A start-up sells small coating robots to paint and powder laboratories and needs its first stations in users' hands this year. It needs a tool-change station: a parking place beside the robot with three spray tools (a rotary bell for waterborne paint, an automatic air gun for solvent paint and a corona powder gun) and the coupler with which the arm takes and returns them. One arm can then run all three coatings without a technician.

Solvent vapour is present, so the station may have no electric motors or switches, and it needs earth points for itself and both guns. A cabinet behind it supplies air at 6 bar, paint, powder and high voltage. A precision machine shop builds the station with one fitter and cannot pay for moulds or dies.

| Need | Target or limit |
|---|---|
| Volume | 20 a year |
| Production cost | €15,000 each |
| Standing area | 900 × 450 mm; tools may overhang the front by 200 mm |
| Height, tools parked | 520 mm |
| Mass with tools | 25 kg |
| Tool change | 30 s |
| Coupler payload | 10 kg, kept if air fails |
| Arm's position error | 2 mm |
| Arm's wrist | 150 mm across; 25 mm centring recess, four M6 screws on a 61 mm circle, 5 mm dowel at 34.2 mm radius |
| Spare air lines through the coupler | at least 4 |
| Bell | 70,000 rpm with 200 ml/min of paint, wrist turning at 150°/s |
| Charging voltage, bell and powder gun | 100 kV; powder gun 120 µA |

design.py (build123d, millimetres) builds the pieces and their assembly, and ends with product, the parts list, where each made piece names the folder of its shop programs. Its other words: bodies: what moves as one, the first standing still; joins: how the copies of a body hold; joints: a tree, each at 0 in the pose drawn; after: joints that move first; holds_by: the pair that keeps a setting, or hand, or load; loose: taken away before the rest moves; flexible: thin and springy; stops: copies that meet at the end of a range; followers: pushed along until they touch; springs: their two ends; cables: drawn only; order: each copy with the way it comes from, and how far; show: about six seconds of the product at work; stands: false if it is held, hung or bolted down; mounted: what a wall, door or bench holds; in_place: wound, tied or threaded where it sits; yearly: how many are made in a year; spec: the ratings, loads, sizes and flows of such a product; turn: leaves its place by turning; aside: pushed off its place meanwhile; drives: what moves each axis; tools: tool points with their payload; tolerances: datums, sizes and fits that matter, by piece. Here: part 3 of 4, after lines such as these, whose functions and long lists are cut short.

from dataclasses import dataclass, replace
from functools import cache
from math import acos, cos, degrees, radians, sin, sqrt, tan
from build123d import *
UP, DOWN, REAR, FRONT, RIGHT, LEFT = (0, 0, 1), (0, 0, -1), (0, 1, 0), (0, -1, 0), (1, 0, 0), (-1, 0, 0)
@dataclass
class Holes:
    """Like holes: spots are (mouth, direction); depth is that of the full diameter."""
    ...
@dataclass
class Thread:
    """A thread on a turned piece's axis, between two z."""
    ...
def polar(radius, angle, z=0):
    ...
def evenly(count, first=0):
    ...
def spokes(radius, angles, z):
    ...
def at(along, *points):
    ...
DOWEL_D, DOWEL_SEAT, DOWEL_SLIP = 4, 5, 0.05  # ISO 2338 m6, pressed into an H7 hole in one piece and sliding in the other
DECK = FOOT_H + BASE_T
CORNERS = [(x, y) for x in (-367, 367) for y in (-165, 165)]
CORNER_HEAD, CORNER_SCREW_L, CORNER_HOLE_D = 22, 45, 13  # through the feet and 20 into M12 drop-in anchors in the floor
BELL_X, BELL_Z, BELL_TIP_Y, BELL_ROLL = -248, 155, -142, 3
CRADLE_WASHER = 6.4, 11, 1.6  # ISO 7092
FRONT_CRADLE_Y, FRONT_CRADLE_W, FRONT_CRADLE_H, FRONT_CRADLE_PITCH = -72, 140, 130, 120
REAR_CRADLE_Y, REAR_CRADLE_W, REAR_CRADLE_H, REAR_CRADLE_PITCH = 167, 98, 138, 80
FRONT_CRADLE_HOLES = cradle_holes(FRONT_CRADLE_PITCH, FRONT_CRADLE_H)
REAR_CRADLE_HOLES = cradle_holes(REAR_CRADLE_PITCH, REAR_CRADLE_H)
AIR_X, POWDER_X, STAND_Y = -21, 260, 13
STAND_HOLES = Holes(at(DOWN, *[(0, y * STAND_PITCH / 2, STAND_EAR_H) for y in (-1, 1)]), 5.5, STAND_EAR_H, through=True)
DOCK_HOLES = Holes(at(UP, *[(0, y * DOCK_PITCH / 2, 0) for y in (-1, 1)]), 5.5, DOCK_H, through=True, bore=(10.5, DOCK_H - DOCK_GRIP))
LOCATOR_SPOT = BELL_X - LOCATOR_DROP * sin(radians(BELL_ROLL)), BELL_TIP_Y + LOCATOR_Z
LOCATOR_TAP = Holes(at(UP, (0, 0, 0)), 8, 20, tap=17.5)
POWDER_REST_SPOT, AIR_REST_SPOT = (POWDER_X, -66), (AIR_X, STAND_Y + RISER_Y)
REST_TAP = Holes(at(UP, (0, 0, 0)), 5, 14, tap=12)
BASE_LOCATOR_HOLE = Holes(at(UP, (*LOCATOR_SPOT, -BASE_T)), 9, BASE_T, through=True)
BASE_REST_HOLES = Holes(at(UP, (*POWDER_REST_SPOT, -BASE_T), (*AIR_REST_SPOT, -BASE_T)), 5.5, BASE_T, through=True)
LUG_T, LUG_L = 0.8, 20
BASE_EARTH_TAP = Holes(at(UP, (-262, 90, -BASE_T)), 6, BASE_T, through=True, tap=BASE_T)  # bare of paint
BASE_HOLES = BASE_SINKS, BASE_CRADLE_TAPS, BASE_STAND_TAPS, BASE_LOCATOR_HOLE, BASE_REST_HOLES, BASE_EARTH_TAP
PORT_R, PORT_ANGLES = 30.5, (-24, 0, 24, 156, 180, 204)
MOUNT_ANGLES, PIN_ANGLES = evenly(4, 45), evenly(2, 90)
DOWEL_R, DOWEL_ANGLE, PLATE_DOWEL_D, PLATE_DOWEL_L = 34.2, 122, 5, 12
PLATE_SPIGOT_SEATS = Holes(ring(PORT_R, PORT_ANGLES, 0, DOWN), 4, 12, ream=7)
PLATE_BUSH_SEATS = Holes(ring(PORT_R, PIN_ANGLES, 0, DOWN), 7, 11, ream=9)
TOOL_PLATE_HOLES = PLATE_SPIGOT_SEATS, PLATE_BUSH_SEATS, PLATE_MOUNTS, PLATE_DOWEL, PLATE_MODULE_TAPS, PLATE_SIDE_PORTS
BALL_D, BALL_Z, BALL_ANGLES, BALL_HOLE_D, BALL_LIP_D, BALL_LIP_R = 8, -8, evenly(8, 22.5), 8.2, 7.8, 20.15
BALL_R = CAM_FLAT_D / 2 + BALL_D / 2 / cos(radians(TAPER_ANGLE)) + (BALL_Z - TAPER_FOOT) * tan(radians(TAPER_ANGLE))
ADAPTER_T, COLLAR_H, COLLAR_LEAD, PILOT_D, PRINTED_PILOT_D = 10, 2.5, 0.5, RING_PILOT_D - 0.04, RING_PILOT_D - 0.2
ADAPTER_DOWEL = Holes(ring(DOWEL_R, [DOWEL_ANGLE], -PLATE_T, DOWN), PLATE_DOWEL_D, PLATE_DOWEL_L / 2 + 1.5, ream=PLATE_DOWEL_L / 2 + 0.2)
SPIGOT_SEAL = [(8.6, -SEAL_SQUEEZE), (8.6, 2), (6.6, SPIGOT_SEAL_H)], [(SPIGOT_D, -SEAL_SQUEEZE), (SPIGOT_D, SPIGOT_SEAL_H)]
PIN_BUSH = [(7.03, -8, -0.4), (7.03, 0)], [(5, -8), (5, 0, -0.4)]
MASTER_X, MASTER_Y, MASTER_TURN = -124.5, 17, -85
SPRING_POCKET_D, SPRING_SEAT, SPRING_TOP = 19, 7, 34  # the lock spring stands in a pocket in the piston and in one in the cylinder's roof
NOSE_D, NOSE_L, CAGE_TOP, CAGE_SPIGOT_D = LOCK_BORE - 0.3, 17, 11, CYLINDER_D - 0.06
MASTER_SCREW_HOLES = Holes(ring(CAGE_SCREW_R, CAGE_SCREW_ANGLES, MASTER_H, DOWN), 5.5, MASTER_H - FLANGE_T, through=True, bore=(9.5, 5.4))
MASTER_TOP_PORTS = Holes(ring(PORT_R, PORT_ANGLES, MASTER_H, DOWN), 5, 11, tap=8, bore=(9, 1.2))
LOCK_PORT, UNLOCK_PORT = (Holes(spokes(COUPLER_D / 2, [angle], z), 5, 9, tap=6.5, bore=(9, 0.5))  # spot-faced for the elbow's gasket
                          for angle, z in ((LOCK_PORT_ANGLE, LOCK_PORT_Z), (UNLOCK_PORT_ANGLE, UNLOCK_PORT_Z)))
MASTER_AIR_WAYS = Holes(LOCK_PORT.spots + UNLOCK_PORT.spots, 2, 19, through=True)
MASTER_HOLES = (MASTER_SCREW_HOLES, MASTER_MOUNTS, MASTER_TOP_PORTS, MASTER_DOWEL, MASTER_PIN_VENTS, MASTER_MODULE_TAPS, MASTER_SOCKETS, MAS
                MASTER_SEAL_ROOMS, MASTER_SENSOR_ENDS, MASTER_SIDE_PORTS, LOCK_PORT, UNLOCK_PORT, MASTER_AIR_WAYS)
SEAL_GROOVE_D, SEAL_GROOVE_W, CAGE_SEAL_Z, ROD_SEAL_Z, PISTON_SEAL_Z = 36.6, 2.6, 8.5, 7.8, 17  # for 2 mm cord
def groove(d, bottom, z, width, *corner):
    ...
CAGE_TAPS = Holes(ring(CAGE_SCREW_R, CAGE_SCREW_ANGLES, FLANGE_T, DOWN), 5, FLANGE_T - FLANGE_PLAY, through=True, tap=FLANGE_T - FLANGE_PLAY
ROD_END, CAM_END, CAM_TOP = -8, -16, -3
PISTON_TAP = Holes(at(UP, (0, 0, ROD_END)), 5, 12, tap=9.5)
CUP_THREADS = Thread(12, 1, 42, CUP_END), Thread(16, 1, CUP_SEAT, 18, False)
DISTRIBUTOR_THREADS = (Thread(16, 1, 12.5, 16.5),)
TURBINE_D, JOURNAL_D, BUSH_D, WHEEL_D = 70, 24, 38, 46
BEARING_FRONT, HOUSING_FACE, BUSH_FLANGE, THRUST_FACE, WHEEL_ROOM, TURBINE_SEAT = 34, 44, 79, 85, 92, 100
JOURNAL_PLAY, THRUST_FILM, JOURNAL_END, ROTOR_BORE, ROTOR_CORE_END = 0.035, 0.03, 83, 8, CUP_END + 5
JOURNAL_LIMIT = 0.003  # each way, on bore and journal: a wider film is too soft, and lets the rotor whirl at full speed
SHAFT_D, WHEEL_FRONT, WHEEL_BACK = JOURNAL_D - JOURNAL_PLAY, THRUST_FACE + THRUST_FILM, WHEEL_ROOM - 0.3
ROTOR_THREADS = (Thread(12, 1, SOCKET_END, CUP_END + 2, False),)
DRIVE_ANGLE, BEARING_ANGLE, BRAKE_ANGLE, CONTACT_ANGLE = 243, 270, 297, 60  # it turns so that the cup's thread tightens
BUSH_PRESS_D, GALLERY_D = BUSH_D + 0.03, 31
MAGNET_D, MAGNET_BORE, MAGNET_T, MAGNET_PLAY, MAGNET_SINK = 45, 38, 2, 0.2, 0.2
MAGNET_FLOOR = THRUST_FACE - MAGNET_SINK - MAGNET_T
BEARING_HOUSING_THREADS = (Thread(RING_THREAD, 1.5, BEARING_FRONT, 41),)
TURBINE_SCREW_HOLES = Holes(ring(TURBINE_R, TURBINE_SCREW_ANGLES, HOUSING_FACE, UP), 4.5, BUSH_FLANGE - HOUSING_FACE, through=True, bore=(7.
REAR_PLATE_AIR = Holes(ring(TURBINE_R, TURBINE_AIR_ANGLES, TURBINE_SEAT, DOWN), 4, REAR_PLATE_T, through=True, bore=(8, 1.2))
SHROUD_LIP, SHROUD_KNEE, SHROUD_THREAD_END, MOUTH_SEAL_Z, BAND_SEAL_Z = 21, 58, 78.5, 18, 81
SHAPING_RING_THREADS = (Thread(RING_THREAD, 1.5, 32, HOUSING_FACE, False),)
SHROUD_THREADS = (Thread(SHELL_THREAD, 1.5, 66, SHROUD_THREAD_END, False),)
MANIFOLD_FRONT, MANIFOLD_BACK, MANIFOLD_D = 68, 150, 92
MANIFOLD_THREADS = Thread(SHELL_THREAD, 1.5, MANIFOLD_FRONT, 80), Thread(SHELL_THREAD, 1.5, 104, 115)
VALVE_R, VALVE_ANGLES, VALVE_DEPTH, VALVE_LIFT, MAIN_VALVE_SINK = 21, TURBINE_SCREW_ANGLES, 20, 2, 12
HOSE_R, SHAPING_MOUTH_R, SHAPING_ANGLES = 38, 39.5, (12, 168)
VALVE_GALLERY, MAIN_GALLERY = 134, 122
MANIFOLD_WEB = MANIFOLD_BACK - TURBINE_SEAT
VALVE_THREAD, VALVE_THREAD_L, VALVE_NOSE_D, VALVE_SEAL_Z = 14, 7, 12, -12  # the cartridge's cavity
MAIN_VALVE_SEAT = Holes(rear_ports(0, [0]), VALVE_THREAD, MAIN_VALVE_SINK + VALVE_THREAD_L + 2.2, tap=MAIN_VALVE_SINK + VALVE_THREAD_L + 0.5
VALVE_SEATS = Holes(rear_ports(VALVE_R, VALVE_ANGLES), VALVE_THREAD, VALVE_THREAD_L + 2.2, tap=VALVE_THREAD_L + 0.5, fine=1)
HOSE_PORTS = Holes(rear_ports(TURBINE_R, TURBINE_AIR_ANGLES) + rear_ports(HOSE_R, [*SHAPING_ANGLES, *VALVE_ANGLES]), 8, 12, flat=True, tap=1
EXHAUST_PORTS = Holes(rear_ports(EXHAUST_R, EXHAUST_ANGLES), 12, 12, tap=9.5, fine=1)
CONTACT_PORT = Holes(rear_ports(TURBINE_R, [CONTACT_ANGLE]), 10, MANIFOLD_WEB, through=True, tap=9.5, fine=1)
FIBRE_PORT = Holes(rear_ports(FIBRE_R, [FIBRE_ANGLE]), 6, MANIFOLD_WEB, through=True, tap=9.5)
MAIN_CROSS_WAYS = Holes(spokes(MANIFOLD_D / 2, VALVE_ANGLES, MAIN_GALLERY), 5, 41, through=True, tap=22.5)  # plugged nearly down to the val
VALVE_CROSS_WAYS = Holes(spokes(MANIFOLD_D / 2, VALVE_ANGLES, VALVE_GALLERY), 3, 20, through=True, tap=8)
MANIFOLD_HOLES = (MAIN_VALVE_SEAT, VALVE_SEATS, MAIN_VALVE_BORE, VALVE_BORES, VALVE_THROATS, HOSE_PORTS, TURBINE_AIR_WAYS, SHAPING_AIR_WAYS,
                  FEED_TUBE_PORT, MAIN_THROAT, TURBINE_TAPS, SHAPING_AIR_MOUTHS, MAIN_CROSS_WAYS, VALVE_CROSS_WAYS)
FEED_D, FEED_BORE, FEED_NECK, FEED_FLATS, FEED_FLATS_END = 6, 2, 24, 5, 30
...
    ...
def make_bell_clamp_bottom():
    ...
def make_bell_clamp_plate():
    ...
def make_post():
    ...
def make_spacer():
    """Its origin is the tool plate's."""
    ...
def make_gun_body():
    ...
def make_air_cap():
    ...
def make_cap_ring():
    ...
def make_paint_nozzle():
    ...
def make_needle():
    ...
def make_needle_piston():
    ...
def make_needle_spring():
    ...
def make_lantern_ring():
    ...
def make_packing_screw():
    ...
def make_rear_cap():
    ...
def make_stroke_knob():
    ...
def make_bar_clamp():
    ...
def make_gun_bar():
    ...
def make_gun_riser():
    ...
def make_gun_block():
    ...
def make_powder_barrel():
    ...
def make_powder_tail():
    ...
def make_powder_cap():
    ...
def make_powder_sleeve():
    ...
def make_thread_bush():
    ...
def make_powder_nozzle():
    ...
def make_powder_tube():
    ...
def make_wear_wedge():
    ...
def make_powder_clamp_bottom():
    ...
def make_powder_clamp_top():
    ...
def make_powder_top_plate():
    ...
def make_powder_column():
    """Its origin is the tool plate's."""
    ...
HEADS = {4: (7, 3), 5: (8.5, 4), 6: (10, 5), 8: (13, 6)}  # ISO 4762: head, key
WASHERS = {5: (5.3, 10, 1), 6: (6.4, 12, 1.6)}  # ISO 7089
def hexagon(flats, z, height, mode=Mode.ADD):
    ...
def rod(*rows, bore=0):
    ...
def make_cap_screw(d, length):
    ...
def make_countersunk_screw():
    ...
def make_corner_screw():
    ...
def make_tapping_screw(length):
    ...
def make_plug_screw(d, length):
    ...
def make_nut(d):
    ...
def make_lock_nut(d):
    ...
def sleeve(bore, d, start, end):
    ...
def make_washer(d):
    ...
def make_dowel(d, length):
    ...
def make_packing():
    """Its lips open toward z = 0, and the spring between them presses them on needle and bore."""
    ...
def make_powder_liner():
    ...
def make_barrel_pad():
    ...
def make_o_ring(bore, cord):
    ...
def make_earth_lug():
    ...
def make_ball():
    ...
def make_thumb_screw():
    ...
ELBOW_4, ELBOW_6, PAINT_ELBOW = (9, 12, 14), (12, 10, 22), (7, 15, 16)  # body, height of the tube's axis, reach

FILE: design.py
def make_elbow(d, height, reach):
    """A push-in elbow on an M5 stud; its tube leaves along x."""
    with BuildPart() as elbow:
        revolve(rod((5, -4, -0.4), (5, 1), (5.6, 1), (5.6, height)), Axis.Z)
        hexagon(7, 0, 3)
        with Locations(Plane.YZ.shift_origin((0, 0, height))):
            add(turned(([(d - 2, -d / 2 + 1, d / 4), (d - 2, reach / 4), (d, reach / 3), (d, reach - 2), (d - 2.5, reach - 2), (d - 2.5, reach - 1), (d - 1, reach - 1), (d - 1, reach)],
                        [(0, -d / 2 + 1), (0, reach)])))
        drill(Holes(at(UP, (0, 0, -4)), 2.4, height + 4.6, flat=True), Holes(at(LEFT, (reach, 0, height)), 2.8, reach + 1.6, flat=True))
    return elbow.part


FITTING_L, FITTING_STUD = 18, 9


def make_fitting(tube, thread):
    """A round push-in fitting, turned by a key in its bore; its O-ring lies under its shoulder."""
    body, key = tube + 4, min(tube - 2.5, thread - 3)
    with BuildPart() as fitting:
        revolve(half_section([(thread, -FITTING_STUD, -0.6), (thread, 0), (body, 0), (body, FITTING_L - 2), (body - 2, FITTING_L - 2), (body - 2, FITTING_L - 1), (body, FITTING_L - 1), (body, FITTING_L)],
                             [(key, -FITTING_STUD), (key, 4), (tube, 4), (tube, FITTING_L)]), Axis.Z)
        hexagon(key, -1, 5, Mode.SUBTRACT)
    return fitting.part


VALVE_L, VALVE_NEEDLE_D, CONTACT_L, FIBRE_HEAD_L = 22, 4.5, 24, 12
VALVE_TIP, VALVE_SEAT_Z, VALVE_WINDOW_Z, VALVE_FACE_SEAL_Z = 0.1 - VALVE_DEPTH, -18, VALVE_GALLERY - MANIFOLD_BACK, 0.6 - VALVE_DEPTH


def make_valve_case():
    """A cartridge with a seat of its own: paint enters round its waist, between two O-rings, and leaves at its tip."""
    nose, guide = VALVE_NOSE_D - 0.1, VALVE_NEEDLE_D + 0.1
    with BuildPart() as case:
        revolve(half_section([(nose - 0.4, VALVE_TIP, -0.4), (nose - 0.4, VALVE_WINDOW_Z - 1.5), (8.6, VALVE_WINDOW_Z - 1.5), (8.6, VALVE_WINDOW_Z + 1.5), (nose, VALVE_WINDOW_Z + 1.5),
                              *groove(nose, 9.7, VALVE_SEAL_Z, 2), (nose, -VALVE_THREAD_L), (VALVE_THREAD, -VALVE_THREAD_L, -0.6), (VALVE_THREAD, 0), (16, 0), (16, 14, -1), (9, 14), (9, VALVE_L)],
                             [(3, VALVE_TIP), (3, VALVE_SEAT_Z), (6.5, VALVE_SEAT_Z), (6.5, VALVE_WINDOW_Z + 1.5), (guide, VALVE_WINDOW_Z + 1.5), (guide, 6), (0, 6), (0, VALVE_L)]), Axis.Z)
        hexagon(11, 14, 6)
        add(sleeve(4.6, 8.6, VALVE_TIP, VALVE_TIP + 1.05), mode=Mode.SUBTRACT)
        drill(Holes(spokes(4.4, VALVE_ANGLES, VALVE_WINDOW_Z), 2.5, 2, through=True))
    return case.part


def make_valve_needle():
    return stem((VALVE_NEEDLE_D, VALVE_SEAT_Z), (VALVE_NEEDLE_D, 6 - VALVE_LIFT))


def stem(*rows):
    with BuildPart() as piece:
        revolve(rod(*rows), Axis.Z)
    return piece.part


def make_high_voltage_plug():
    return stem((4, -MANIFOLD_WEB, -0.5), (4, -44), (8.6, -44), (8.6, -8), (10, -8), (10, 0), (12, 0), (12, CONTACT_L, -1))


def make_fibre_head():
    return stem((4, WHEEL_ROOM + 1 - MANIFOLD_BACK), (4, -8), (6, -8), (6, 0), (8, 0), (8, FIBRE_HEAD_L, -1))


def make_cascade():
    return stem((CASCADE_D, CASCADE_FRONT, -0.5), (CASCADE_D, CASCADE_BACK - END_PLAY, -1))


def make_electrode_holder():
    with BuildPart() as holder:
        revolve(half_section([(HOLDER_D, NOZZLE_BACK), (HOLDER_D, BARREL_NOSE)], [(12, NOZZLE_BACK), (12, WEDGE_SEAT), (TUBE_BORE + 0.4, BARREL_NOSE)]), Axis.Z)
        revolve(rod((1, 3.5), (1, 14), (2.6, 14), (5, NOZZLE_BACK - 4), (5, WEDGE_SEAT)), Axis.Z)
        with Locations((0, 0, NOZZLE_BACK)):
            Box(2, RESISTOR_Y, WEDGE_SEAT - NOZZLE_BACK, align=(Align.CENTER, Align.MIN, Align.MIN))
        drill(Holes(at(DOWN, (0, 0, WEDGE_SEAT)), 3, 8, flat=True))
    return holder.part


SOCKET_L, SOCKET_STUD, PLUG_L, PLUG_THREAD, NIPPLE_L = 12, 10, 22, 14, 8


def make_gun_socket():
    return turned(([(SOCKET_D, -SOCKET_STUD, -0.5), (SOCKET_D, 0), (21, 0), (21, SOCKET_L, -1)], [(0, -SOCKET_STUD), (0, 3), (PLUG_THREAD, 3), (PLUG_THREAD, SOCKET_L)]))


def make_gun_plug():
    return stem((PLUG_THREAD, 4), (PLUG_THREAD, SOCKET_L), (17, SOCKET_L), (17, SOCKET_L + 14), (19, SOCKET_L + 14), (19, SOCKET_L + 19), (12, SOCKET_L + PLUG_L))


def make_socket_nut():
    with BuildPart() as nut:
        revolve(rod((21, 0), (21, 4), bore=SOCKET_D), Axis.Z)
        Box(22, 2.5, 3, mode=Mode.SUBTRACT)
    return nut.part


def make_rinse_nipple():
    with BuildPart() as nipple:
        revolve(rod((3, -3), (3, 2.5), (2.6, 2.5), (2.6, 5), (3.3, 5), (2.4, NIPPLE_L)), Axis.Z)
        hexagon(4.5, 0, 2.5)
        Hole(0.8)
    return nipple.part


def conduit_frame(path, s):
    t = s / path.length
    return Plane(path @ t, x_dir=(path % t).cross(Vector(UP)), z_dir=path % t)


def make_conduit(conduit):
    """Its origin is the gland's mouth."""
    path, crest, root = Pos(-conduit.mouth) * conduit.path, conduit.d / 2, conduit.d / 2 - CORRUGATION
    waves = int(path.length / conduit.pitch)
    rows = [((k + share) * conduit.pitch, r) for k in range(waves) for share, r in ((0, crest), (0.5, crest), (0.6, root), (0.9, root))][:-2]
    skin = Solid.make_loft([Wire.make_circle(r, conduit_frame(path, s)) for s, r in rows], ruled=True)
    bore = Solid.make_loft([Wire.make_circle(conduit.bore / 2, conduit_frame(path, rows[-1][0] * k / 16)) for k in range(17)], ruled=True)
    with BuildPart() as hose:
        add(skin)
        add(bore, mode=Mode.SUBTRACT)
    return hose.part


def make_gland(conduit, thread, nut=0):
    """A quick-fit gland, whose catch drops into the conduit's third groove; nut is the size of a lock nut on its thread."""
    d, seat, end, catch = conduit.gland_d, conduit.d + 0.3, conduit.neck + conduit.socket, conduit.neck + 2.75 * conduit.pitch
    with BuildPart() as gland:
        revolve(half_section([(thread, 0, -0.6), (thread, 11), (0.9 * d, 11), (0.9 * d, 20), (d, 20), (d, end, 2)],
                             [(thread - 6, 0), (thread - 6, 6), (conduit.bore - 1, 18), (conduit.bore - 1, conduit.neck), (seat, conduit.neck),
                              *groove(seat, conduit.d - 2 * GLAND_CATCH, catch, 1), (seat, end)]), Axis.Z)
        with BuildSketch(Plane.XY.offset(11)):
            RegularPolygon(d / 2, 8, rotation=22.5)
            Circle(0.43 * d, mode=Mode.SUBTRACT)
        extrude(amount=9)
        if nut:
            with BuildSketch(Plane.XY.offset(1)):
                RegularPolygon(nut / 2 - 1, 8)
                Circle(thread / 2 - 1, mode=Mode.SUBTRACT)
            extrude(amount=5)
            revolve(rod((nut, 6), (nut, 9, 0.8), bore=thread - 2), Axis.Z)
        if conduit.cuff:
            revolve(rod((d - 2.5, end), (d - 4, end + conduit.cuff, 0.5), bore=seat), Axis.Z)
            with Locations(*[Plane(polar(d / 2, a, end + conduit.cuff / 2), x_dir=UP, z_dir=polar(1, a)) for a in evenly(16)]):
                Box(conduit.cuff - 4, 6, 6, mode=Mode.SUBTRACT)
        with Locations(*[Plane(polar(d / 2, a, end - 10), x_dir=UP, z_dir=polar(1, a)) for a in evenly(6, 30)]):
            Box(11, 9, 3, mode=Mode.SUBTRACT)
    return gland.part


def make_cable_tie():
    radius = AIR_CONDUIT.gland_d / 2
    with BuildPart() as tie:
        with BuildSketch(Plane.XY.offset(TIE_Z)):
            RegularPolygon(radius + TIE_T, 8, rotation=22.5)
            with Locations((radius, 0)):
                Rectangle(6, 6)
            RegularPolygon(radius, 8, rotation=22.5, mode=Mode.SUBTRACT)
        extrude(amount=TIE_W)
    return tie.part


def make_tie_head():
    with BuildPart() as head:
        Box(6, 6, 5, align=(Align.MIN, Align.CENTER, Align.CENTER))
        Box(8, TIE_T + 0.6, TIE_W + 0.2, mode=Mode.SUBTRACT)
    return head.part


# ---------------------------------------------------------------- Places
def seats(holes, depth=None, turn=0):
    """Where screws or fittings bear in these holes, their shanks along each hole."""
    depth = (holes.bore[1] if holes.bore else 0) if depth is None else depth
    return [Location(Plane(spot + way * depth, z_dir=-way)) * Rot(0, 0, turn) for spot, way in holes.spots]


def exits(holes, lift=0):
    """Where washers and nuts bear at the far ends of these holes."""
    return [Location(Plane(spot + way * (holes.depth + lift), z_dir=way)) for spot, way in holes.spots]


def elbow_seat(spot, way, tube_way):
    return Location(Plane(spot, x_dir=Vector(tube_way) - way * way.dot(Vector(tube_way)), z_dir=-way))


BASE = Pos(0, 0, DECK)
FRONT_CRADLE, REAR_CRADLE = Pos(BELL_X, FRONT_CRADLE_Y, DECK), Pos(BELL_X, REAR_CRADLE_Y, DECK)
CRADLE_SEATS = [place * seat for place, holes in ((FRONT_CRADLE, FRONT_CRADLE_HOLES), (REAR_CRADLE, REAR_CRADLE_HOLES)) for seat in seats(holes)]
STANDS = [Pos(x, STAND_Y, DECK) for x in (AIR_X, POWDER_X)]
DOCK_FEET = [Pos(x, STAND_Y, DECK) for x in (AIR_X, POWDER_X)]
MASTER = Pos(MASTER_X, MASTER_Y, DECK + NOSE_L) * Rot(0, 0, MASTER_TURN)
BELL = Pos(BELL_X, BELL_TIP_Y, BELL_Z) * Rot(0, BELL_ROLL, 0) * ALONG
BELL_POST = BELL * Location(POST_PLANE)
POWDER_GUN = Pos(POWDER_X, POWDER_TIP_Y, POWDER_Z) * ALONG
POWDER_HOLDER = Pos(POWDER_X, POWDER_PLATE_Y, POWDER_Z)
POWDER_SOCKET = POWDER_GUN * Pos(0, TAIL_Y, POWDER_L)
RINSE_INLET = POWDER_GUN * Pos(*RINSE_SPOT, POWDER_L)
PLATES = [BELL * Location(BELL_PLATE_PLANE), AIR_CARRIER * BLOCK_PLATE, POWDER_HOLDER * Pos(0, 0, COLUMN_Z - COLUMN_FOOT)]
EARTHS = [place * elbow_seat(*tap.spots[0], lead) for place, tap, lead in ((BASE, BASE_EARTH_TAP, REAR), (AIR_CARRIER, RISER_EARTH_TAP, REAR), (POWDER_HOLDER, HOLDER_EARTH_TAP, UP))]
DOWELS = [place * seat for place, holes in ((BELL, SADDLE_DOWEL), (AIR_CARRIER, BAR_DOWELS), (AIR_CARRIER, RISER_HEAD_DOWELS)) for seat in seats(holes, DOWEL_SEAT)]
TIE_HEAD = Pos(-58, 55, 125) * Rot(0, 0, -59)
VALVES = [BELL * seat for seat in seats(MAIN_VALVE_SEAT) + seats(VALVE_SEATS)]
HOSE_FITTINGS = [BELL * seat for seat in seats(HOSE_PORTS)]
EXHAUST_FITTINGS = [BELL * seat for seat in seats(EXHAUST_PORTS)]
CONTACT, FIBRE = BELL * seats(CONTACT_PORT)[0], BELL * seats(FIBRE_PORT)[0]
MASTER_ELBOWS = [MASTER * elbow_seat(spot + along * LOCK_PORT.bore[1], along, tube_way) for (spot, along), tube_way in zip(MASTER_AIR_WAYS.spots, ((0, 1, 0.3), (0, 1, 0.9)))]
PILOT_SPOT, PILOT_WAY = GUN_PILOT_PORT.spots[0]
GUN_ELBOWS = [AIR_GUN * elbow_seat(*spot, tube_way) for spot, tube_way in zip(GUN_AIR_PORTS.spots, ((-0.08, 0, 1), (0.12, 0, 1)))] + [
    AIR_GUN * elbow_seat(PILOT_SPOT + PILOT_WAY * GUN_PILOT_PORT.bore[1], PILOT_WAY, (-0.3, 0.3, 1))]
PAINT_INLET = AIR_GUN * elbow_seat(*GUN_PAINT_PORT.spots[0], UP)
THUMB_SCREW = AIR_CARRIER * seats(JAW_KNOB_TAP, JAW_T + JAW_SLACK - KNOB_SHANK)[0]
HOLDER_NUTS = [POWDER_HOLDER * seat for seat in seats(TOP_PLATE_HOLES[0])]
TAIL_SCREW = POWDER_HOLDER * seats(TOP_PLATE_TAIL_HOLE)[0]
LYING = [Pos(x, y, DECK + HEADS[5][0] / 2) * Rot(0, 0, turn) * Rot(0, -90, 0) for x, y, turn in ((-23, -133, 9), (-24, -143.5, 8), (-23, -153.5, 6), (-16, -163, 5))]
STANDING = [Pos(x, -121.5, DECK + 5) * Rot(180, 0, 0) for x in (-20, -7)]

if __name__ == "__main__":
    screw, nut, lock_nut, washer = make_cap_screw, make_nut, make_lock_nut, make_washer
    foot, corner_screw, gun_stand, dock_foot = make_foot(), make_corner_screw(), make_gun_stand(), make_dock_foot()
    tool_plate, locking_ring, spigot, spigot_seal, pin_bush = make_tool_plate(), make_locking_ring(), make_air_spigot(), turned(SPIGOT_SEAL), turned(PIN_BUSH)
    pin, ball, plug, countersunk, tapping = make_locating_pin(), make_ball(), make_plug_screw, make_countersunk_screw(), make_tapping_screw
    cylinder_seal, small_seal, valve_seal, tail_seal = make_o_ring(36, 2), make_o_ring(5, 1.5), make_o_ring(9, 1.5), make_o_ring(21, 2)
    dowel, earth_lug, packing = make_dowel, make_earth_lug(), make_packing()
    flange_sleeve, plate_sleeve, gap_ring = (sleeve(bore, d, 0, length) for bore, d, length in (FLANGE_SLEEVE, PLATE_SLEEVE, GAP_RING))
    valve_case, valve_needle, hose_fitting, exhaust_fitting = make_valve_case(), make_valve_needle(), make_fitting(8, HOSE_PORTS.d), make_fitting(12, 12)
    small_elbow, elbow, cradle_washer = make_elbow(*ELBOW_4), make_elbow(*ELBOW_6), sleeve(*CRADLE_WASHER[:2], 0, CRADLE_WASHER[2])
    assembly = Compound(children=[
        BASE * make_base_plate(),  # Base plate-1
        *[Pos(corner) * foot for corner in CORNERS],  # Foot
        *[BASE * Pos(corner) * Rot(0, 0, 30) * corner_screw for corner in CORNERS],  # Corner screw
        FRONT_CRADLE * make_front_cradle(),  # Front cradle-1
        REAR_CRADLE * make_rear_cradle(),  # Rear cradle-1
        *[seat * Pos(0, 0, CRADLE_WASHER[2]) * screw(6, 120) for seat in CRADLE_SEATS],  # Cradle screw
        *[seat * cradle_washer for seat in CRADLE_SEATS],  # Cradle washer
        Pos(*LOCATOR_SPOT, DECK) * make_bell_locator(),  # Bell locator-1
        BASE * seats(BASE_LOCATOR_HOLE)[0] * screw(8, 25),  # Locator screw-1
        Pos(*POWDER_REST_SPOT, DECK) * make_powder_rest(),  # Powder rest-1
        Pos(*AIR_REST_SPOT, DECK) * make_air_gun_rest(),  # Air gun rest-1
        *[BASE * seat * screw(5, 20) for seat in seats(BASE_REST_HOLES)],  # Rest screw
        *[place * earth_lug for place in EARTHS],  # Earth lug
        *[place * Pos(0, 0, LUG_T) * screw(6, 10) for place in EARTHS],  # Earth screw
        *[place * gun_stand for place in STANDS],  # Gun stand
        *[place * seat * screw(5, 25) for place in STANDS for seat in seats(STAND_HOLES)],  # Stand screw
        *[place * screw(5, 30) for place in LYING + STANDING],  # Spare screw
        *[place * Pos(0, 0, -26.5) * Rot(0, 0, 23) * nut(5) for place in LYING],  # Spare nut
        *[place * Pos(0, 0, -14) * nut(5) for place in STANDING],  # Spare nut
        *[place * Pos(0, 0, -1) * washer(5) for place in STANDING],  # Spare washer

        *[place * tool_plate for place in PLATES],  # Tool plate
        *[place * locking_ring for place in PLATES],  # Locking ring
        *[place * seat * spigot for place in PLATES for seat in seats(PLATE_SPIGOT_SEATS)],  # Air spigot
        *[place * seat * spigot_seal for place in PLATES for seat in seats(PLATE_SPIGOT_SEATS)],  # Spigot seal
        *[place * seat * pin_bush for place in PLATES for seat in seats(PLATE_BUSH_SEATS)],  # Pin bush
        *[place * seat * screw(5, 25) for place, lift in zip(PLATES, (WASHERS[5][2] + SLEEVE_NIP, 0, 0)) for seat in seats(PLATE_SCREW_HOLES, -lift)],  # Plate screw
        *[PLATES[0] * seat * washer(5) for seat in seats(SPACER_PLATE_HOLES)],  # Spacer washer
        *[PLATES[0] * seat * plate_sleeve for seat in seats(PLATE_SCREW_HOLES, ADAPTER_T)],  # Plate sleeve
        *[place * seats(ADAPTER_DOWEL, PLATE_DOWEL_L / 2)[0] * dowel(PLATE_DOWEL_D, PLATE_DOWEL_L) for place in PLATES],  # Plate dowel
        *[place * dowel(DOWEL_D, 2 * DOWEL_SEAT) for place in DOWELS],  # Dowel

        MASTER * make_master_body(),  # Master body-1
        MASTER * make_ball_cage(),  # Ball cage-1
        *[MASTER * seat * screw(5, 30) for seat in seats(MASTER_SCREW_HOLES)],  # Cage screw
        *[MASTER * Pos(polar(PORT_R, angle)) * pin for angle in PIN_ANGLES],  # Locating pin
        *[MASTER * seat * plug(5, 5) for seat in seats(MASTER_TOP_PORTS, 1.5)],  # Port plug
        *[place * small_elbow for place in MASTER_ELBOWS],  # Lock elbow
        MASTER * Pos(0, 0, CAGE_SEAL_Z) * cylinder_seal,  # Cylinder seal-1
        MASTER * Pos(0, 0, PISTON_SEAL_Z) * cylinder_seal,  # Cylinder seal-2
        MASTER * Pos(0, 0, ROD_SEAL_Z) * make_o_ring(21.5, 2),  # Rod seal-1
        MASTER * make_lock_piston(),  # Lock piston-1
        MASTER * make_lock_cam(),  # Lock cam-1
        MASTER * Pos(0, 0, CAM_END) * Rot(180, 0, 0) * countersunk,  # Cam screw-1
        MASTER * Pos(0, 0, SPRING_SEAT) * make_lock_spring(),  # Lock spring-1
        *[MASTER * Pos(polar(BALL_R, angle, BALL_Z)) * ball for angle in BALL_ANGLES],  # Lock ball

        BELL * make_bell_cup(),  # Bell cup-1
        BELL * make_distributor(),  # Distributor-1
        BELL * make_turbine_rotor(),  # Turbine rotor-1
        BELL * make_air_bearing(),  # Air bearing-1
        BELL * Pos(0, 0, MAGNET_FLOOR) * sleeve(MAGNET_BORE, MAGNET_D, 0, MAGNET_T),  # Thrust magnet-1
        BELL * make_bearing_housing(),  # Bearing housing-1
        BELL * make_nozzle_ring(),  # Turbine nozzle ring-1
        BELL * make_rear_plate(),  # Turbine rear plate-1
        *[BELL * seat * small_seal for seat in seats(REAR_PLATE_AIR, 0.6)],  # Turbine seal
        *[BELL * seat * screw(4, 60) for seat in seats(TURBINE_SCREW_HOLES)],  # Turbine screw
        BELL * make_shaping_ring(),  # Shaping ring-1
        BELL * Pos(0, 0, MOUTH_SEAL_Z) * make_o_ring(57, 1.5),  # Shaping ring seal-1
        BELL * make_shroud(),  # Shroud-1
        BELL * Pos(0, 0, BAND_SEAL_Z) * make_o_ring(93, 1.5),  # Shroud seal-1
        BELL * make_manifold(),  # Manifold-1
        BELL * make_feed_tube(),  # Feed tube-1
        BELL * Pos(0, 0, FEED_SEAL_Z) * make_o_ring(FEED_D, 1.5),  # Feed tube seal-1
        *[BELL * seat * plug(5, 20) for seat in seats(MAIN_CROSS_WAYS, 1.5)],  # Manifold plug
        *[BELL * seat * plug(3, 6) for seat in seats(VALVE_CROSS_WAYS, 0.2)],  # Valve way plug
        *[place * valve_case for place in VALVES],  # Valve case
        *[place * valve_needle for place in VALVES],  # Valve needle
        *[place * Pos(0, 0, VALVE_SEAL_Z) * valve_seal for place in VALVES],  # Valve seal
        *[place * Pos(0, 0, VALVE_FACE_SEAL_Z) * small_seal for place in VALVES],  # Valve face seal
        *[place * hose_fitting for place in HOSE_FITTINGS],  # Hose fitting
        *[place * exhaust_fitting for place in EXHAUST_FITTINGS],  # Exhaust fitting
        CONTACT * make_high_voltage_plug(),  # High-voltage plug-1

        FIBRE * make_fibre_head(),  # Fibre head-1
        BELL * make_bell_housing(),  # Bell housing-1
        BELL_CONDUIT.place * make_gland(BELL_CONDUIT, BELL_GLAND_THREAD),  # Bell gland-1
        Pos(BELL_CONDUIT.mouth) * make_conduit(BELL_CONDUIT),  # Bell conduit-1
        BELL * make_bell_clamp_top(),  # Bell clamp top-1
        BELL * make_bell_clamp_bottom(),  # Bell clamp bottom-1
        BELL * make_bell_clamp_plate(),  # Bell clamp plate-1
        *[BELL * seat * screw(6, 150) for seat in seats(CLAMP_TOP_HOLES, -WASHERS[6][2])],  # Clamp bolt
        *[BELL * seat * washer(6) for seat in seats(CLAMP_TOP_HOLES)],  # Clamp washer
        *[BELL * seat * washer(6) for seat in exits(CLAMP_PLATE_HOLES)],  # Clamp washer
        *[BELL * seat * lock_nut(6) for seat in exits(CLAMP_PLATE_HOLES, WASHERS[6][2])],  # Clamp nut
        BELL_POST * make_post(),  # Insulating post-1
        *[BELL * seat * screw(8, POST_SCREW_L) for seat in seats(SADDLE_HOLES)],  # Post screw
        PLATES[0] * make_spacer(),  # Flanged spacer-1
        *[BELL_POST * seat * screw(6, 35) for seat in exits(POST_BOLT_HOLES, WASHERS[6][2])],  # Flange bolt
        *[BELL_POST * seat * washer(6) for seat in exits(POST_BOLT_HOLES)],  # Flange washer
        *[PLATES[0] * seat * washer(6) for seat in seats(SPACER_BOLT_HOLES)],  # Flange washer
        *[BELL_POST * seat * flange_sleeve for seat in seats(POST_BOLT_HOLES, POST_FLANGE_T)],  # Flange sleeve
        *[BELL_POST * seat * nut(6) for seat in seats(POST_BOLT_HOLES, WASHER_SINK - SPACER_FLANGE_T - WASHERS[6][2], 15)],  # Flange nut

        *[place * dock_foot for place in DOCK_FEET],  # Dock foot
        *[place * seat * Pos(0, 0, WASHERS[5][2]) * screw(5, 30) for place in DOCK_FEET for seat in seats(DOCK_HOLES)],  # Dock screw
        *[place * seat * washer(5) for place in DOCK_FEET for seat in seats(DOCK_HOLES)],  # Dock washer
        AIR_CARRIER * make_bar_clamp(),  # Bar clamp-1
        THUMB_SCREW * make_thumb_screw(),  # Thumb screw-1
        AIR_CARRIER * make_gun_bar(),  # Gun bar-1
        *[AIR_CARRIER * seat * screw(5, 20) for seat in seats(BAR_SCREW_HOLES)],  # Bar screw
        AIR_CARRIER * make_gun_riser(),  # Gun riser-1
        AIR_CARRIER * make_gun_block(),  # Gun block-1
        *[AIR_CARRIER * seat * screw(5, 60) for seat in seats(BAR_RISER_HOLES)],  # Riser screw
        *[AIR_CARRIER * seat * screw(5, 12) for seat in seats(BAR_GUN_HOLES)],  # Gun screw
        AIR_GUN * make_gun_body(),  # Air gun body-1
        AIR_GUN * make_air_cap(),  # Air cap-1
        AIR_GUN * make_cap_ring(),  # Cap ring-1
        AIR_GUN * make_paint_nozzle(),  # Paint nozzle-1
        AIR_GUN * make_needle(),  # Needle-1
        AIR_GUN * make_needle_piston(),  # Needle piston-1
        AIR_GUN * Pos(0, 0, GUN_SEAL_Z) * make_o_ring(21, 1.5),  # Needle piston seal-1
        AIR_GUN * Pos(0, 0, PISTON_BACK) * make_needle_spring(),  # Needle spring-1
        AIR_GUN * Pos(0, 0, PACKING_SEAT) * packing,  # Packing-1
        AIR_GUN * make_lantern_ring(),  # Lantern ring-1
        AIR_GUN * Pos(0, 0, LANTERN_BACK + PACKING_L) * Rot(180, 0, 0) * packing,  # Packing-2
        AIR_GUN * make_packing_screw(),  # Packing screw-1
        AIR_GUN * make_rear_cap(),  # Rear cap-1
        AIR_GUN * make_stroke_knob(),  # Stroke knob-1
        AIR_GUN * Pos(0, 0, CAP_BACK) * nut(8),  # Stroke lock nut-1
        *[place * elbow for place in GUN_ELBOWS],  # Air elbow
        PAINT_INLET * make_elbow(*PAINT_ELBOW),  # Paint elbow-1
        AIR_CONDUIT.place * make_gland(AIR_CONDUIT, 40, 53),  # Air gland-1
        Pos(AIR_CONDUIT.mouth) * make_conduit(AIR_CONDUIT),  # Air conduit-1
        AIR_CONDUIT.place * make_cable_tie(),  # Cable tie-1
        TIE_HEAD * make_tie_head(),  # Tie head-1

        POWDER_GUN * make_powder_barrel(),  # Powder barrel-1
        POWDER_GUN * make_thread_bush(),  # Thread bush-1
        POWDER_GUN * make_powder_sleeve(),  # Nozzle sleeve-1
        POWDER_GUN * make_powder_nozzle(),  # Powder nozzle-1
        POWDER_GUN * make_electrode_holder(),  # Electrode holder-1
        POWDER_GUN * make_wear_wedge(),  # Wear wedge-1
        POWDER_GUN * make_cascade(),  # Cascade-1
        POWDER_GUN * Pos(0, RESISTOR_Y, 0) * stem((RESISTOR_D, BARREL_NOSE, -0.5), (RESISTOR_D, CASCADE_FRONT, -0.5)),  # Damping resistor-1
        POWDER_GUN * make_powder_liner(),  # Powder liner-1
        POWDER_GUN * Pos(0, TUBE_Y, 0) * make_powder_tube(),  # Powder tube-1
        POWDER_GUN * Pos(0, TUBE_Y, TUBE_SEAL_Z) * make_o_ring(13, 2),  # Powder tube seal-1
        POWDER_GUN * make_powder_tail(),  # Powder tail-1
        *[POWDER_GUN * Pos(*spot, BARREL_BACK + 4) * tapping(13) for spot in TAIL_SCREW_SPOTS],  # Tail screw
        POWDER_GUN * make_powder_cap(),  # Powder cap-1
        POWDER_GUN * Pos(0, TAIL_Y + TAIL_D / 2 - 1.5, CAP_SCREW_Z) * Rot(-90, 0, 0) * tapping(9.5),  # Powder cap screw-1
        POWDER_SOCKET * make_gun_socket(),  # Gun socket-1
        POWDER_SOCKET * Pos(0, 0, -CAP_WALL - 4) * make_socket_nut(),  # Socket nut-1
        RINSE_INLET * sleeve(3, 4, -4, 0),  # Rinse insert-1
        RINSE_INLET * make_rinse_nipple(),  # Rinse nipple-1
        POWDER_GUN * Pos(0, 0, TAIL_SEAL_Z) * tail_seal,  # Tail seal-1
        POWDER_GUN * Pos(0, TAIL_Y, CAP_SEAL_Z) * tail_seal,  # Powder cap seal-1
        POWDER_SOCKET * make_gun_plug(),  # Gun plug-1
        POWDER_HOLDER * make_powder_clamp_bottom(),  # Powder clamp bottom-1
        POWDER_HOLDER * make_powder_clamp_top(),  # Powder clamp top-1
        POWDER_HOLDER * make_powder_top_plate(),  # Powder top plate-1
        POWDER_HOLDER * make_barrel_pad(),  # Barrel pad-1
        *[POWDER_HOLDER * seat * gap_ring for seat in seats(LOWER_CLAMP_BOLTS)],  # Gap ring
        *[POWDER_HOLDER * seat * dowel(DOWEL_D, TOP_PLATE_T + 2 * DOWEL_SEAT) for seat in seats(UPPER_CLAMP_DOWELS, DOWEL_SEAT)],  # Holder dowel
        *[POWDER_HOLDER * seat * screw(5, 110) for seat in exits(LOWER_CLAMP_BOLTS)],  # Holder bolt
        *[place * washer(5) for place in [*HOLDER_NUTS, TAIL_SCREW]],  # Holder washer
        *[place * Pos(0, 0, WASHERS[5][2]) * lock_nut(5) for place in HOLDER_NUTS],  # Holder nut
        TAIL_SCREW * Pos(0, 0, -TOP_PLATE_T) * sleeve(5, 6, -8, 0),  # Tail insert-1
        TAIL_SCREW * Pos(0, 0, WASHERS[5][2]) * screw(5, 16),  # Steady screw-1
        PLATES[2] * make_powder_column(),  # Powder column-1
        *[POWDER_HOLDER * seat * countersunk for seat in seats(TOP_PLATE_SINKS, 0.2)],  # Column screw
        POWDER_CONDUIT.place * make_gland(POWDER_CONDUIT, 50, 63),  # Powder gland-1
        Pos(POWDER_CONDUIT.mouth) * make_conduit(POWDER_CONDUIT),  # Powder conduit-1
    ])


# ---------------------------------------------------------------- Product
def xyz(vector):
    return [round(v, 4) for v in vector]


def point(place, *local):
    return xyz((place * Pos(*local)).position)


def way(place, local):
    return xyz((place * Pos(Vector(local).normalized())).position - place.position)


def each(name, last, first=1):
    return [f"{name}-{k}" for k in range(first, last + 1)]


def one(*names):
    return [f"{name}-1" for name in names]


def thread_row(d, pitch, start, end, male=True):
    return {"male": male, "d": d, "pitch": pitch, "from": xyz(start), "to": xyz(end)}


def made(folder, material, finish, *threads):
    rows = [thread_row(t.d, t.pitch, (0, 0, t.start), (0, 0, t.end), t.male) for t in threads if isinstance(t, Thread)]
    rows += [thread_row(t.d, t.pitch, spot + along * (t.bore[1] if t.bore else 0), spot + along * t.tap, False) for t in threads if isinstance(t, Holes) and t.tap for spot, along in t.spots]
    return {"folder": folder, "material": material, "finish": finish, **({"threads": rows} if rows else {})}


def bought(name, finish, material, grams, *stud):
    """stud: diameter, pitch and length of a thread that points down from the origin."""
    return {"bought": name, "finish": finish, "material": material, "grams": grams, **({"threads": [thread_row(*stud[:2], (0, 0, 0), (0, 0, -stud[2]))]} if stud else {})}


def standard(name):
    return {"bought": name, "finish": "stainless steel"}


def put(copies, place, local, travel):
    return {"put": [copies] if isinstance(copies, str) else copies, "from": way(place, local), "travel": travel}


def first(copy):
    return {"put": [copy]}


def screwed_in(name, places, travel, start=1):
    return [put(f"{name}-{k}", place, UP, travel) for k, place in enumerate(places, start)]


ALUMINIUM, STAINLESS, HARD_STAINLESS, ACETAL, BRASS = "aluminium 6061-T6", "stainless steel 303", "stainless steel 420", "acetal (POM)", "brass C360"
BEARING_STEEL = "bearing steel 100Cr6"
GOLD, BLACK, BLACK_PLASTIC, WHITE, GREY = "#b9ab72 anodised aluminium", "#222224 anodised aluminium", "#1b1b1c plastic", "#f1f0ea plastic", "#a4a7a9 plastic"
WORLD = Location()


def journal_limits(d, thrust_face):
    """One side of the spindle's air film, gauged from its thrust face."""
    skin = xyz(polar(d / 2, 0, (BEARING_FRONT + JOURNAL_END) / 2))
    return {"general": "ISO 2768-mK", "datums": [xyz(polar(GALLERY_D / 2, 30, thrust_face)), skin], "features": [{"at": skin, "size": [-JOURNAL_LIMIT, JOURNAL_LIMIT], "ra": 0.2}]}


def plate_parts(k):
    return [f"Tool plate-{k}", f"Locking ring-{k}", *each("Air spigot", 6 * k, 6 * k - 5), *each("Spigot seal", 6 * k, 6 * k - 5), *each("Pin bush", 2 * k, 2 * k - 1), *each("Plate screw", 4 * k, 4 * k - 3),
            f"Plate dowel-{k}"]


def under_flange(name, place, start, drop):
    """Four copies that come in sideways under a tool plate's adapter, then up."""
    return [{"put": [f"{name}-{n}"], "path": [[drop * v for v in way(place, DOWN)], [40 * v for v in way(place, RIGHT if spot.X > 0 else LEFT)]]}
            for n, (spot, _) in enumerate(PLATE_SCREW_HOLES.spots, start)]


def plate_steps(k):
    """Tool plate k with its ring, bushes and spigots, and its way onto the adapter."""
    place, screws = PLATES[k - 1], each("Plate screw", 4 * k, 4 * k - 3)
    return [put(f"Plate dowel-{k}", place, UP, 8),
            {"group": f"tool plate {k}", "steps": [first(f"Tool plate-{k}"), put(f"Locking ring-{k}", place, DOWN, 20), put(each("Pin bush", 2 * k, 2 * k - 1), place, UP, 10),
                                                   put(each("Spigot seal", 6 * k, 6 * k - 5), place, UP, 5), put(each("Air spigot", 6 * k, 6 * k - 5), place, UP, 15)]},
            put(f"@tool plate {k}", place, UP, 10), *(under_flange("Plate screw", place, 1, 27) if k == 1 else [put(screws, place, DOWN, 70)])]


def through_conduit(conduit, offset):
    path = conduit.path
    frames = [conduit_frame(path, path.length * k / 6) for k in range(7)]
    return [(frame.from_local_coords(offset), frame.z_dir) for frame in frames]


def line(d, finish, body, stations):
    return {"d": d, "finish": finish, "through": [[body, xyz(spot), xyz(Vector(along).normalized())] for spot, along in stations]}


def bell_line(d, finish, fitting, length, offset):
    neck = conduit_frame(BELL_CONDUIT.path, 0).offset(-BELL_CONDUIT.neck - 8)
    return line(d, finish, "bell", [(point(fitting, 0, 0, length), REAR), (neck.from_local_coords(offset), REAR), *through_conduit(BELL_CONDUIT, offset)])


def into_conduit(conduit, offset):
    mouth = conduit_frame(conduit.path, 0).offset(-conduit.neck)
    return [(mouth.from_local_coords(offset), mouth.z_dir), *through_conduit(conduit, offset)]


def air_line(finish, elbow_place, size, stations, offset):
    return line(6, finish, "air gun", [(point(elbow_place, size[2], 0, size[1]), way(elbow_place, RIGHT)), *stations, *into_conduit(AIR_CONDUIT, offset)])


def earth_line(d, body, lug, stations):
    return line(d, EARTH_WIRE, body, [(point(lug, LUG_L, 0, 2.8), way(lug, RIGHT)), *stations])


def bundle(radius, angle):
    """A place in the bell's bundle, at the angle of its port."""
    return tuple(polar(radius, angle + 180))[:2]


BLACK_TUBE, BLUE_TUBE, CLEAR_TUBE, EARTH_WIRE = "black plastic", "#bfe3e2 plastic", "#e6e6e0 plastic", "#7fae2f plastic"
BALLS = len(BALL_ANGLES)
BELL_HOSE_ANGLES = (DRIVE_ANGLE - 2, BEARING_ANGLE, BRAKE_ANGLE + 2, *SHAPING_ANGLES, *VALVE_ANGLES)
PILOT_OFFSETS = (0, 5.5), (0, -10), (5.5, 7), (-5.5, 7)
MASTER_SWING = -MASTER_TURN
MASTER_POLE = (MASTER.position + PLATES[1].position) / 2 + Vector(UP).cross(PLATES[1].position - MASTER.position) / 2 / tan(radians(MASTER_SWING / 2))
MASTER_DOCKED = PLATES[1].position.Z - MASTER.position.Z
TOOL_LIFT = 60
STROKE_TURNS = 360 * NEEDLE_LIFT / STROKE_TAP.pitch

product = {
    "name": "Tool-change station for three coating applicators",
    "yearly": 20,
    "pieces": {
        "Base plate": made("base_plate", "aluminium 5052-H32", "#1f6f58 paint", *BASE_HOLES),
        "Foot": made("foot", ALUMINIUM, "aluminium"),
        "Corner screw": {**bought(f"countersunk cross-recess screw M12x{CORNER_SCREW_L}, head {CORNER_HEAD}", "stainless steel", "stainless steel 304", 26), "threads": [thread_row(12, 1.75, (0, 0, -5), (0, 0, -DECK))]},
        "Front cradle": made("front_cradle", "PVC", GREY),
        "Rear cradle": made("rear_cradle", "PVC", GREY),
        "Cradle screw": standard("ISO4762 M6x120"),
        "Cradle washer": bought("small washer DIN 433 6.4 x 11 x 1.6", "stainless steel", "stainless steel 304", 0.8),
        "Bell locator": made("bell_locator", STAINLESS, "stainless steel", LOCATOR_TAP),
        "Locator screw": standard("ISO4762 M8x25"),
        "Powder rest": made("powder_rest", ALUMINIUM, BLACK, REST_TAP),
        "Air gun rest": made("air_gun_rest", ALUMINIUM, BLACK, REST_TAP),
        "Rest screw": standard("ISO4762 M5x20"),
        "Earth lug": bought("toothed ring terminal M6 for 4 mm2 wire", "tin", "copper", 2),
        "Earth screw": standard("ISO4762 M6x10"),
        "Gun stand": made("gun_stand", "PVC", GREY),
        "Stand screw": standard("ISO4762 M5x25"),
        "Spare screw": standard("ISO4762 M5x30"),
        "Spare nut": standard("ISO4032 M5"),
        "Spare washer": standard("ISO7089 M5"),

        "Tool plate": made("tool_plate", ALUMINIUM, GOLD, *TOOL_PLATE_HOLES),
        "Locking ring": made("locking_ring", BEARING_STEEL, "chrome"),
        "Air spigot": made("air_spigot", STAINLESS, "stainless steel"),
        "Spigot seal": bought("conical port seal NBR 4 x 8.6 x 7.3", "#33302c rubber", "rubber NBR", 0.3),
        "Pin bush": bought("hardened thin-wall locating bush 5 x 7 x 8", "steel", BEARING_STEEL, 1.2),
        "Plate screw": standard("ISO4762 M5x25"),  # set in thread lock and tightened to 4.5 N m
        "Spacer washer": standard("ISO7089 M5"),
        "Plate sleeve": bought("compression sleeve for M5, 5.3 x 7 x 10", "stainless steel", "stainless steel 304", 1.3),
        "Plate dowel": standard("ISO2338 5x12"),
        "Dowel": standard("ISO2338 4x10"),
        "Master body": made("master_body", ALUMINIUM, GOLD, *MASTER_HOLES),
        "Ball cage": made("ball_cage", HARD_STAINLESS, "stainless steel", CAGE_TAPS),
        "Cage screw": standard("ISO4762 M5x30"),
        "Locating pin": made("locating_pin", HARD_STAINLESS, "stainless steel"),
        "Port plug": {"bought": "ISO4026 M5x5", "finish": "blackened steel"},
        "Lock elbow": bought("push-in swivel elbow M5 for 4 mm tube", "#d9dcdc plastic", "PBT-GF30", 4, 5, 0.8, 4),
        "Cylinder seal": {"bought": "ORING 36x2", "material": "rubber NBR"},
        "Rod seal": {"bought": "ORING 21.5x2", "material": "rubber NBR"},
        "Lock piston": made("lock_piston", ALUMINIUM, "aluminium", PISTON_TAP),
        "Lock cam": made("lock_cam", BEARING_STEEL, "steel"),  # greased
        "Cam screw": standard("ISO10642 M5x16"),  # set in thread lock
        "Lock spring": made("lock_spring", "spring steel", "steel"),
        "Lock ball": {"bought": "BALL 8"},

        "Bell cup": made("bell_cup", "titanium grade 2", "chrome", *CUP_THREADS),
        "Distributor": made("distributor", ACETAL, WHITE, *DISTRIBUTOR_THREADS),
        "Turbine rotor": made("turbine_rotor", HARD_STAINLESS, "stainless steel", *ROTOR_THREADS),
        "Air bearing": made("air_bearing", "phosphor bronze", "bronze"),
        "Thrust magnet": bought(f"ring magnet NdFeB N42 {MAGNET_D} x {MAGNET_BORE} x {MAGNET_T}, magnetised along its axis", "nickel", "magnet", 6.8),
        "Bearing housing": made("bearing_housing", ALUMINIUM, "aluminium", *BEARING_HOUSING_THREADS),
        "Turbine nozzle ring": made("turbine_nozzle_ring", ALUMINIUM, "aluminium"),
        "Turbine rear plate": made("turbine_rear_plate", ALUMINIUM, "aluminium"),
        "Turbine seal": {"bought": "ORING 5x1.5", "material": "rubber FKM"},
        "Turbine screw": standard("ISO4762 M4x60"),
        "Shaping ring": made("shaping_ring", ALUMINIUM, "aluminium", *SHAPING_RING_THREADS),
        "Shroud": made("shroud", ALUMINIUM, "polished aluminium", *SHROUD_THREADS),
        "Shaping ring seal": {"bought": "ORING 57x1.5", "material": "rubber FKM"},
        "Shroud seal": {"bought": "ORING 93x1.5", "material": "rubber FKM"},
        "Manifold": made("manifold", ACETAL, BLACK_PLASTIC, *MANIFOLD_THREADS, *MANIFOLD_HOLES),
        "Feed tube": made("feed_tube", "stainless steel 316", "stainless steel", *FEED_TUBE_THREADS),  # run down finger-tight, in thread lock
        "Feed tube seal": {"bought": "ORING 6x1.5", "material": "rubber FKM"},
        "Manifold plug": standard("ISO4026 M5x20"),  # set in thread sealant
        "Valve way plug": standard("ISO4026 M3x6"),  # set in thread sealant
        "Valve case": bought("2/2 paint cartridge valve M14x1 with seat and 10 mm pilot air cylinder, spring shut", "stainless steel", "stainless steel 316", 30, VALVE_THREAD, 1, VALVE_THREAD_L),
        "Valve needle": bought("2/2 paint cartridge valve M14x1 with seat and 10 mm pilot air cylinder, spring shut", "stainless steel", "stainless steel 316", 3),
        "Valve seal": {"bought": "ORING 9x1.5", "material": "rubber FKM"},
        "Valve face seal": {"bought": "ORING 5x1.5", "material": "rubber FKM"},
        "Hose fitting": bought("round push-in fitting M8x1 for 8 mm tube, with hexagon socket and captive FKM O-ring", "nickel", "brass C360", 10, HOSE_PORTS.d, 1, FITTING_STUD),
        "Exhaust fitting": bought("round push-in fitting M12x1 for 12 mm tube, with hexagon socket and captive FKM O-ring", "nickel", "brass C360", 16, EXHAUST_PORTS.d, 1, FITTING_STUD),
        "High-voltage plug": bought("high-voltage plug 100 kV M10x1 with damping resistor and spring contact", WHITE, "PTFE", 12, 10, 1, 8),
        "Fibre head": bought("fibre-optic speed encoder head M6, two pulses a turn", "stainless steel", "stainless steel 304", 8, 6, 1, 8),
        "Bell housing": made("bell_housing", ACETAL, BLACK_PLASTIC, *BELL_HOUSING_THREADS),
        "Bell gland": {**bought("conduit gland M50x1.5 with strain collar for 54 mm conduit", BLACK_PLASTIC, "PA6", 50), "threads": [thread_row(BELL_GLAND_THREAD, 1.5, (0, 0, 11), (0, 0, 0))]},
        "Bell conduit": bought("corrugated conduit PA 54 mm", BLACK_PLASTIC, "PA6", 50),
        "Bell clamp top": made("bell_clamp_top", ACETAL, BLACK_PLASTIC),
        "Bell clamp bottom": made("bell_clamp_bottom", ACETAL, BLACK_PLASTIC),
        "Bell clamp plate": made("bell_clamp_plate", ACETAL, BLACK_PLASTIC),
        "Clamp bolt": standard("ISO4762 M6x150"),
        "Clamp washer": standard("ISO7089 M6"),
        "Clamp nut": standard("ISO7040 M6"),  # tightened to 1 N m over its running torque, which the housing bears
        "Insulating post": made("insulating_post", ACETAL, WHITE, POST_TAPS),
        "Post screw": bought(f"socket cap screw M8x{POST_SCREW_L} of glass-filled polyamide", BLACK_PLASTIC, "PA6-GF30", 3.5, 8, 1.25, POST_SCREW_L),  # set in thread lock for plastics, at 2 N m
        "Flanged spacer": made("flanged_spacer", "PA12", "#bdbdbb plastic"),
        "Flange bolt": standard("ISO4762 M6x35"),
        "Flange washer": standard("ISO7089 M6"),
        "Flange sleeve": bought("compression sleeve for M6, 6.2 x 8 x 26", "stainless steel", "stainless steel 304", 4.1),
        "Flange nut": standard("ISO4032 M6"),  # set in thread lock and tightened to 5 N m on its sleeve

        "Dock foot": made("dock_foot", ACETAL, BLACK_PLASTIC),
        "Dock screw": standard("ISO4762 M5x30"),
        "Dock washer": standard("ISO7089 M5"),
        "Bar clamp": made("bar_clamp", ALUMINIUM, "aluminium", JAW_TAPS, JAW_KNOB_TAP),
        "Thumb screw": bought("fluted thumb screw M5x12", BLACK_PLASTIC, "PA6-GF30", 7, 5, 0.8, KNOB_SHANK),
        "Gun bar": made("gun_bar", ALUMINIUM, BLACK),
        "Bar screw": standard("ISO4762 M5x20"),
        "Gun riser": made("gun_riser", ALUMINIUM, BLACK, RISER_EARTH_TAP),
        "Gun block": made("gun_block", ALUMINIUM, BLACK, BLOCK_TAPS),
        "Riser screw": standard("ISO4762 M5x60"),
        "Gun screw": standard("ISO4762 M5x12"),
        "Air gun body": made("air_gun_body", BRASS, "brass", *GUN_BODY_THREADS, *GUN_BODY_HOLES),
        "Air cap": made("air_cap", BRASS, "nickel"),
        "Cap ring": made("cap_ring", BRASS, "nickel", *CAP_RING_THREADS),
        "Paint nozzle": made("paint_nozzle", STAINLESS, "stainless steel", *PAINT_NOZZLE_THREADS),
        "Needle": made("needle", STAINLESS, "stainless steel", *NEEDLE_THREADS),
        "Needle piston": made("needle_piston", ACETAL, WHITE, NEEDLE_PISTON_TAP),
        "Needle piston seal": {"bought": "ORING 21x1.5", "material": "rubber FFKM"},
        "Needle spring": made("needle_spring", "spring steel", "steel"),
        "Packing": bought(f"spring-energised PTFE lip seal {NEEDLE_D} x {PACKING_D} x {PACKING_L}", WHITE, "PTFE", 0.15),
        "Lantern ring": made("lantern_ring", BRASS, "brass"),
        "Packing screw": made("packing_screw", BRASS, "brass", *PACKING_SCREW_THREADS),
        "Rear cap": made("rear_cap", ALUMINIUM, "aluminium", *REAR_CAP_THREADS, STROKE_TAP),
        "Stroke knob": made("stroke_knob", ALUMINIUM, "aluminium", *STROKE_KNOB_THREADS),
        "Stroke lock nut": standard("ISO4035 M8x1"),  # sold in this pitch as ISO 8675
        "Air elbow": bought("push-in swivel elbow M5 for 6 mm tube", WHITE, "PBT-GF30", 6, 5, 0.8, 4),
        "Paint elbow": bought("stainless swivel elbow M5 for 6 mm paint tube", "stainless steel", "stainless steel 316", 7, 5, 0.8, 4),
        "Air gland": bought("conduit gland M40 with lock nut for 34 mm conduit", BLACK_PLASTIC, "PA6", 28),
        "Air conduit": bought("corrugated conduit PA 34 mm", BLACK_PLASTIC, "PA6", 27),
        "Cable tie": bought("cable tie 3.5 x 150", WHITE, "PA6", 0.6),
        "Tie head": bought("head of a cable tie 3.5 x 150", WHITE, "PA6", 0.2),

        "Powder barrel": made("powder_barrel", "PA12", "#e8a713 paint"),
        "Thread bush": made("thread_bush", "PA6", BLACK_PLASTIC, *THREAD_BUSH_THREADS),
        "Nozzle sleeve": made("nozzle_sleeve", ACETAL, BLACK_PLASTIC, *POWDER_SLEEVE_THREADS),
        "Powder nozzle": made("powder_nozzle", "PTFE", WHITE),
        "Electrode holder": {**bought("air-rinsed electrode holder with tungsten electrode and contact ring", WHITE, "PTFE", 12),
                             "threads": [thread_row(3, 0.5, (0, 0, WEDGE_SEAT), (0, 0, WEDGE_SEAT - 8), False)]},
        "Wear wedge": made("wear_wedge", "PTFE", WHITE, *WEAR_WEDGE_THREADS),
        "Cascade": bought("potted high-voltage cascade with oscillator and a contact plate on its nose, 24 V in, 110 kV at 120 uA out, at most 125 kV without current", "#6b4a2b plastic", "resin", 130),
        "Damping resistor": bought("potted high-voltage resistor rod 4 x 142, 80 Mohm 125 kV, a sprung contact at each end", "#6b4a2b plastic", "resin", 4),
        "Powder liner": {**bought("PTFE hose 12 x 10, 190 long", WHITE, "PTFE", 14), "flexible": True},
        "Powder tube": made("powder_tube", "PTFE", BLACK_PLASTIC),
        "Powder tube seal": {"bought": "ORING 13x2", "material": "rubber NBR"},
        "Powder tail": made("powder_tail", "PA12", BLACK_PLASTIC),
        "Tail screw": standard("TAPPING 2.9x13"),
        "Powder cap": made("powder_cap", "PA12", BLACK_PLASTIC),
        "Powder cap screw": standard("TAPPING 2.9x9.5"),
        "Tail seal": {"bought": "ORING 21x2", "material": "rubber NBR"},
        "Powder cap seal": {"bought": "ORING 21x2", "material": "rubber NBR"},

        "Gun socket": {**bought("sealed and keyed panel socket M16x1, 4 poles, 24 V 2 A", "nickel", "brass C360", 18),
                       "threads": [thread_row(SOCKET_D, 1, (0, 0, 0), (0, 0, -SOCKET_STUD)), thread_row(PLUG_THREAD, 1, (0, 0, SOCKET_L), (0, 0, 3), False)]},
        "Socket nut": {**bought("slotted ring nut M16x1", "nickel", "brass C360", 4), "threads": [thread_row(SOCKET_D, 1, (0, 0, 0), (0, 0, 4), False)]},
        "Gun plug": {**bought("keyed cable plug with coupling ring M14x1, 4 poles, 24 V 2 A", BLACK_PLASTIC, "PA6", 14), "threads": [thread_row(PLUG_THREAD, 1, (0, 0, SOCKET_L), (0, 0, 4))]},
        "Rinse insert": {"bought": "INSERT M3x4"},
        "Rinse nipple": bought("barbed nipple M3 for 4 mm tube", "nickel", "brass C360", 0.6, 3, 0.5, 3),
        "Powder clamp bottom": made("powder_clamp_bottom", ALUMINIUM, BLACK, LOWER_CLAMP_TAPS, HOLDER_EARTH_TAP),
        "Powder clamp top": made("powder_clamp_top", ALUMINIUM, BLACK),
        "Powder top plate": made("powder_top_plate", ALUMINIUM, BLACK),
        "Barrel pad": bought("self-adhesive cellular rubber strip 20 x 2, 60 long", "black rubber", "foam", 1.2),
        "Gap ring": bought("spacer ring for M5, 5.3 x 7.5 x 3", "stainless steel", "stainless steel 304", 0.5),
        "Holder dowel": standard("ISO2338 4x18"),
        "Holder bolt": standard("ISO4762 M5x110"),
        "Holder washer": standard("ISO7089 M5"),
        "Holder nut": standard("ISO7040 M5"),  # tightened down on the gap rings, to 2 N m over its running torque
        "Tail insert": {"bought": "INSERT M5x8"},
        "Steady screw": standard("ISO4762 M5x16"),
        "Powder column": made("powder_column", ALUMINIUM, BLACK, COLUMN_TAPS),
        "Column screw": standard("ISO10642 M5x16"),
        "Powder gland": bought("conduit gland M50 with lock nut for 40 mm conduit", BLACK_PLASTIC, "PA6", 38),
        "Powder conduit": bought("corrugated conduit PA 40 mm", BLACK_PLASTIC, "PA6", 45),
    },
    "tolerances": {"Air bearing": journal_limits(JOURNAL_D, THRUST_FACE), "Turbine rotor": journal_limits(SHAFT_D, WHEEL_FRONT)},
    "bodies": {
        "station": one("Base plate"),
        "master": [*one("Master body", "Ball cage", "Cylinder seal", "Rod seal", "Lock spring"), *each("Cage screw", 4), *each("Locating pin", 2), *each("Port plug", 6), *each("Lock elbow", 2)],
        "lock piston": [*one("Lock piston", "Lock cam", "Cam screw"), "Cylinder seal-2"],
        **{f"ball {k}": [f"Lock ball-{k}"] for k in range(1, BALLS + 1)},
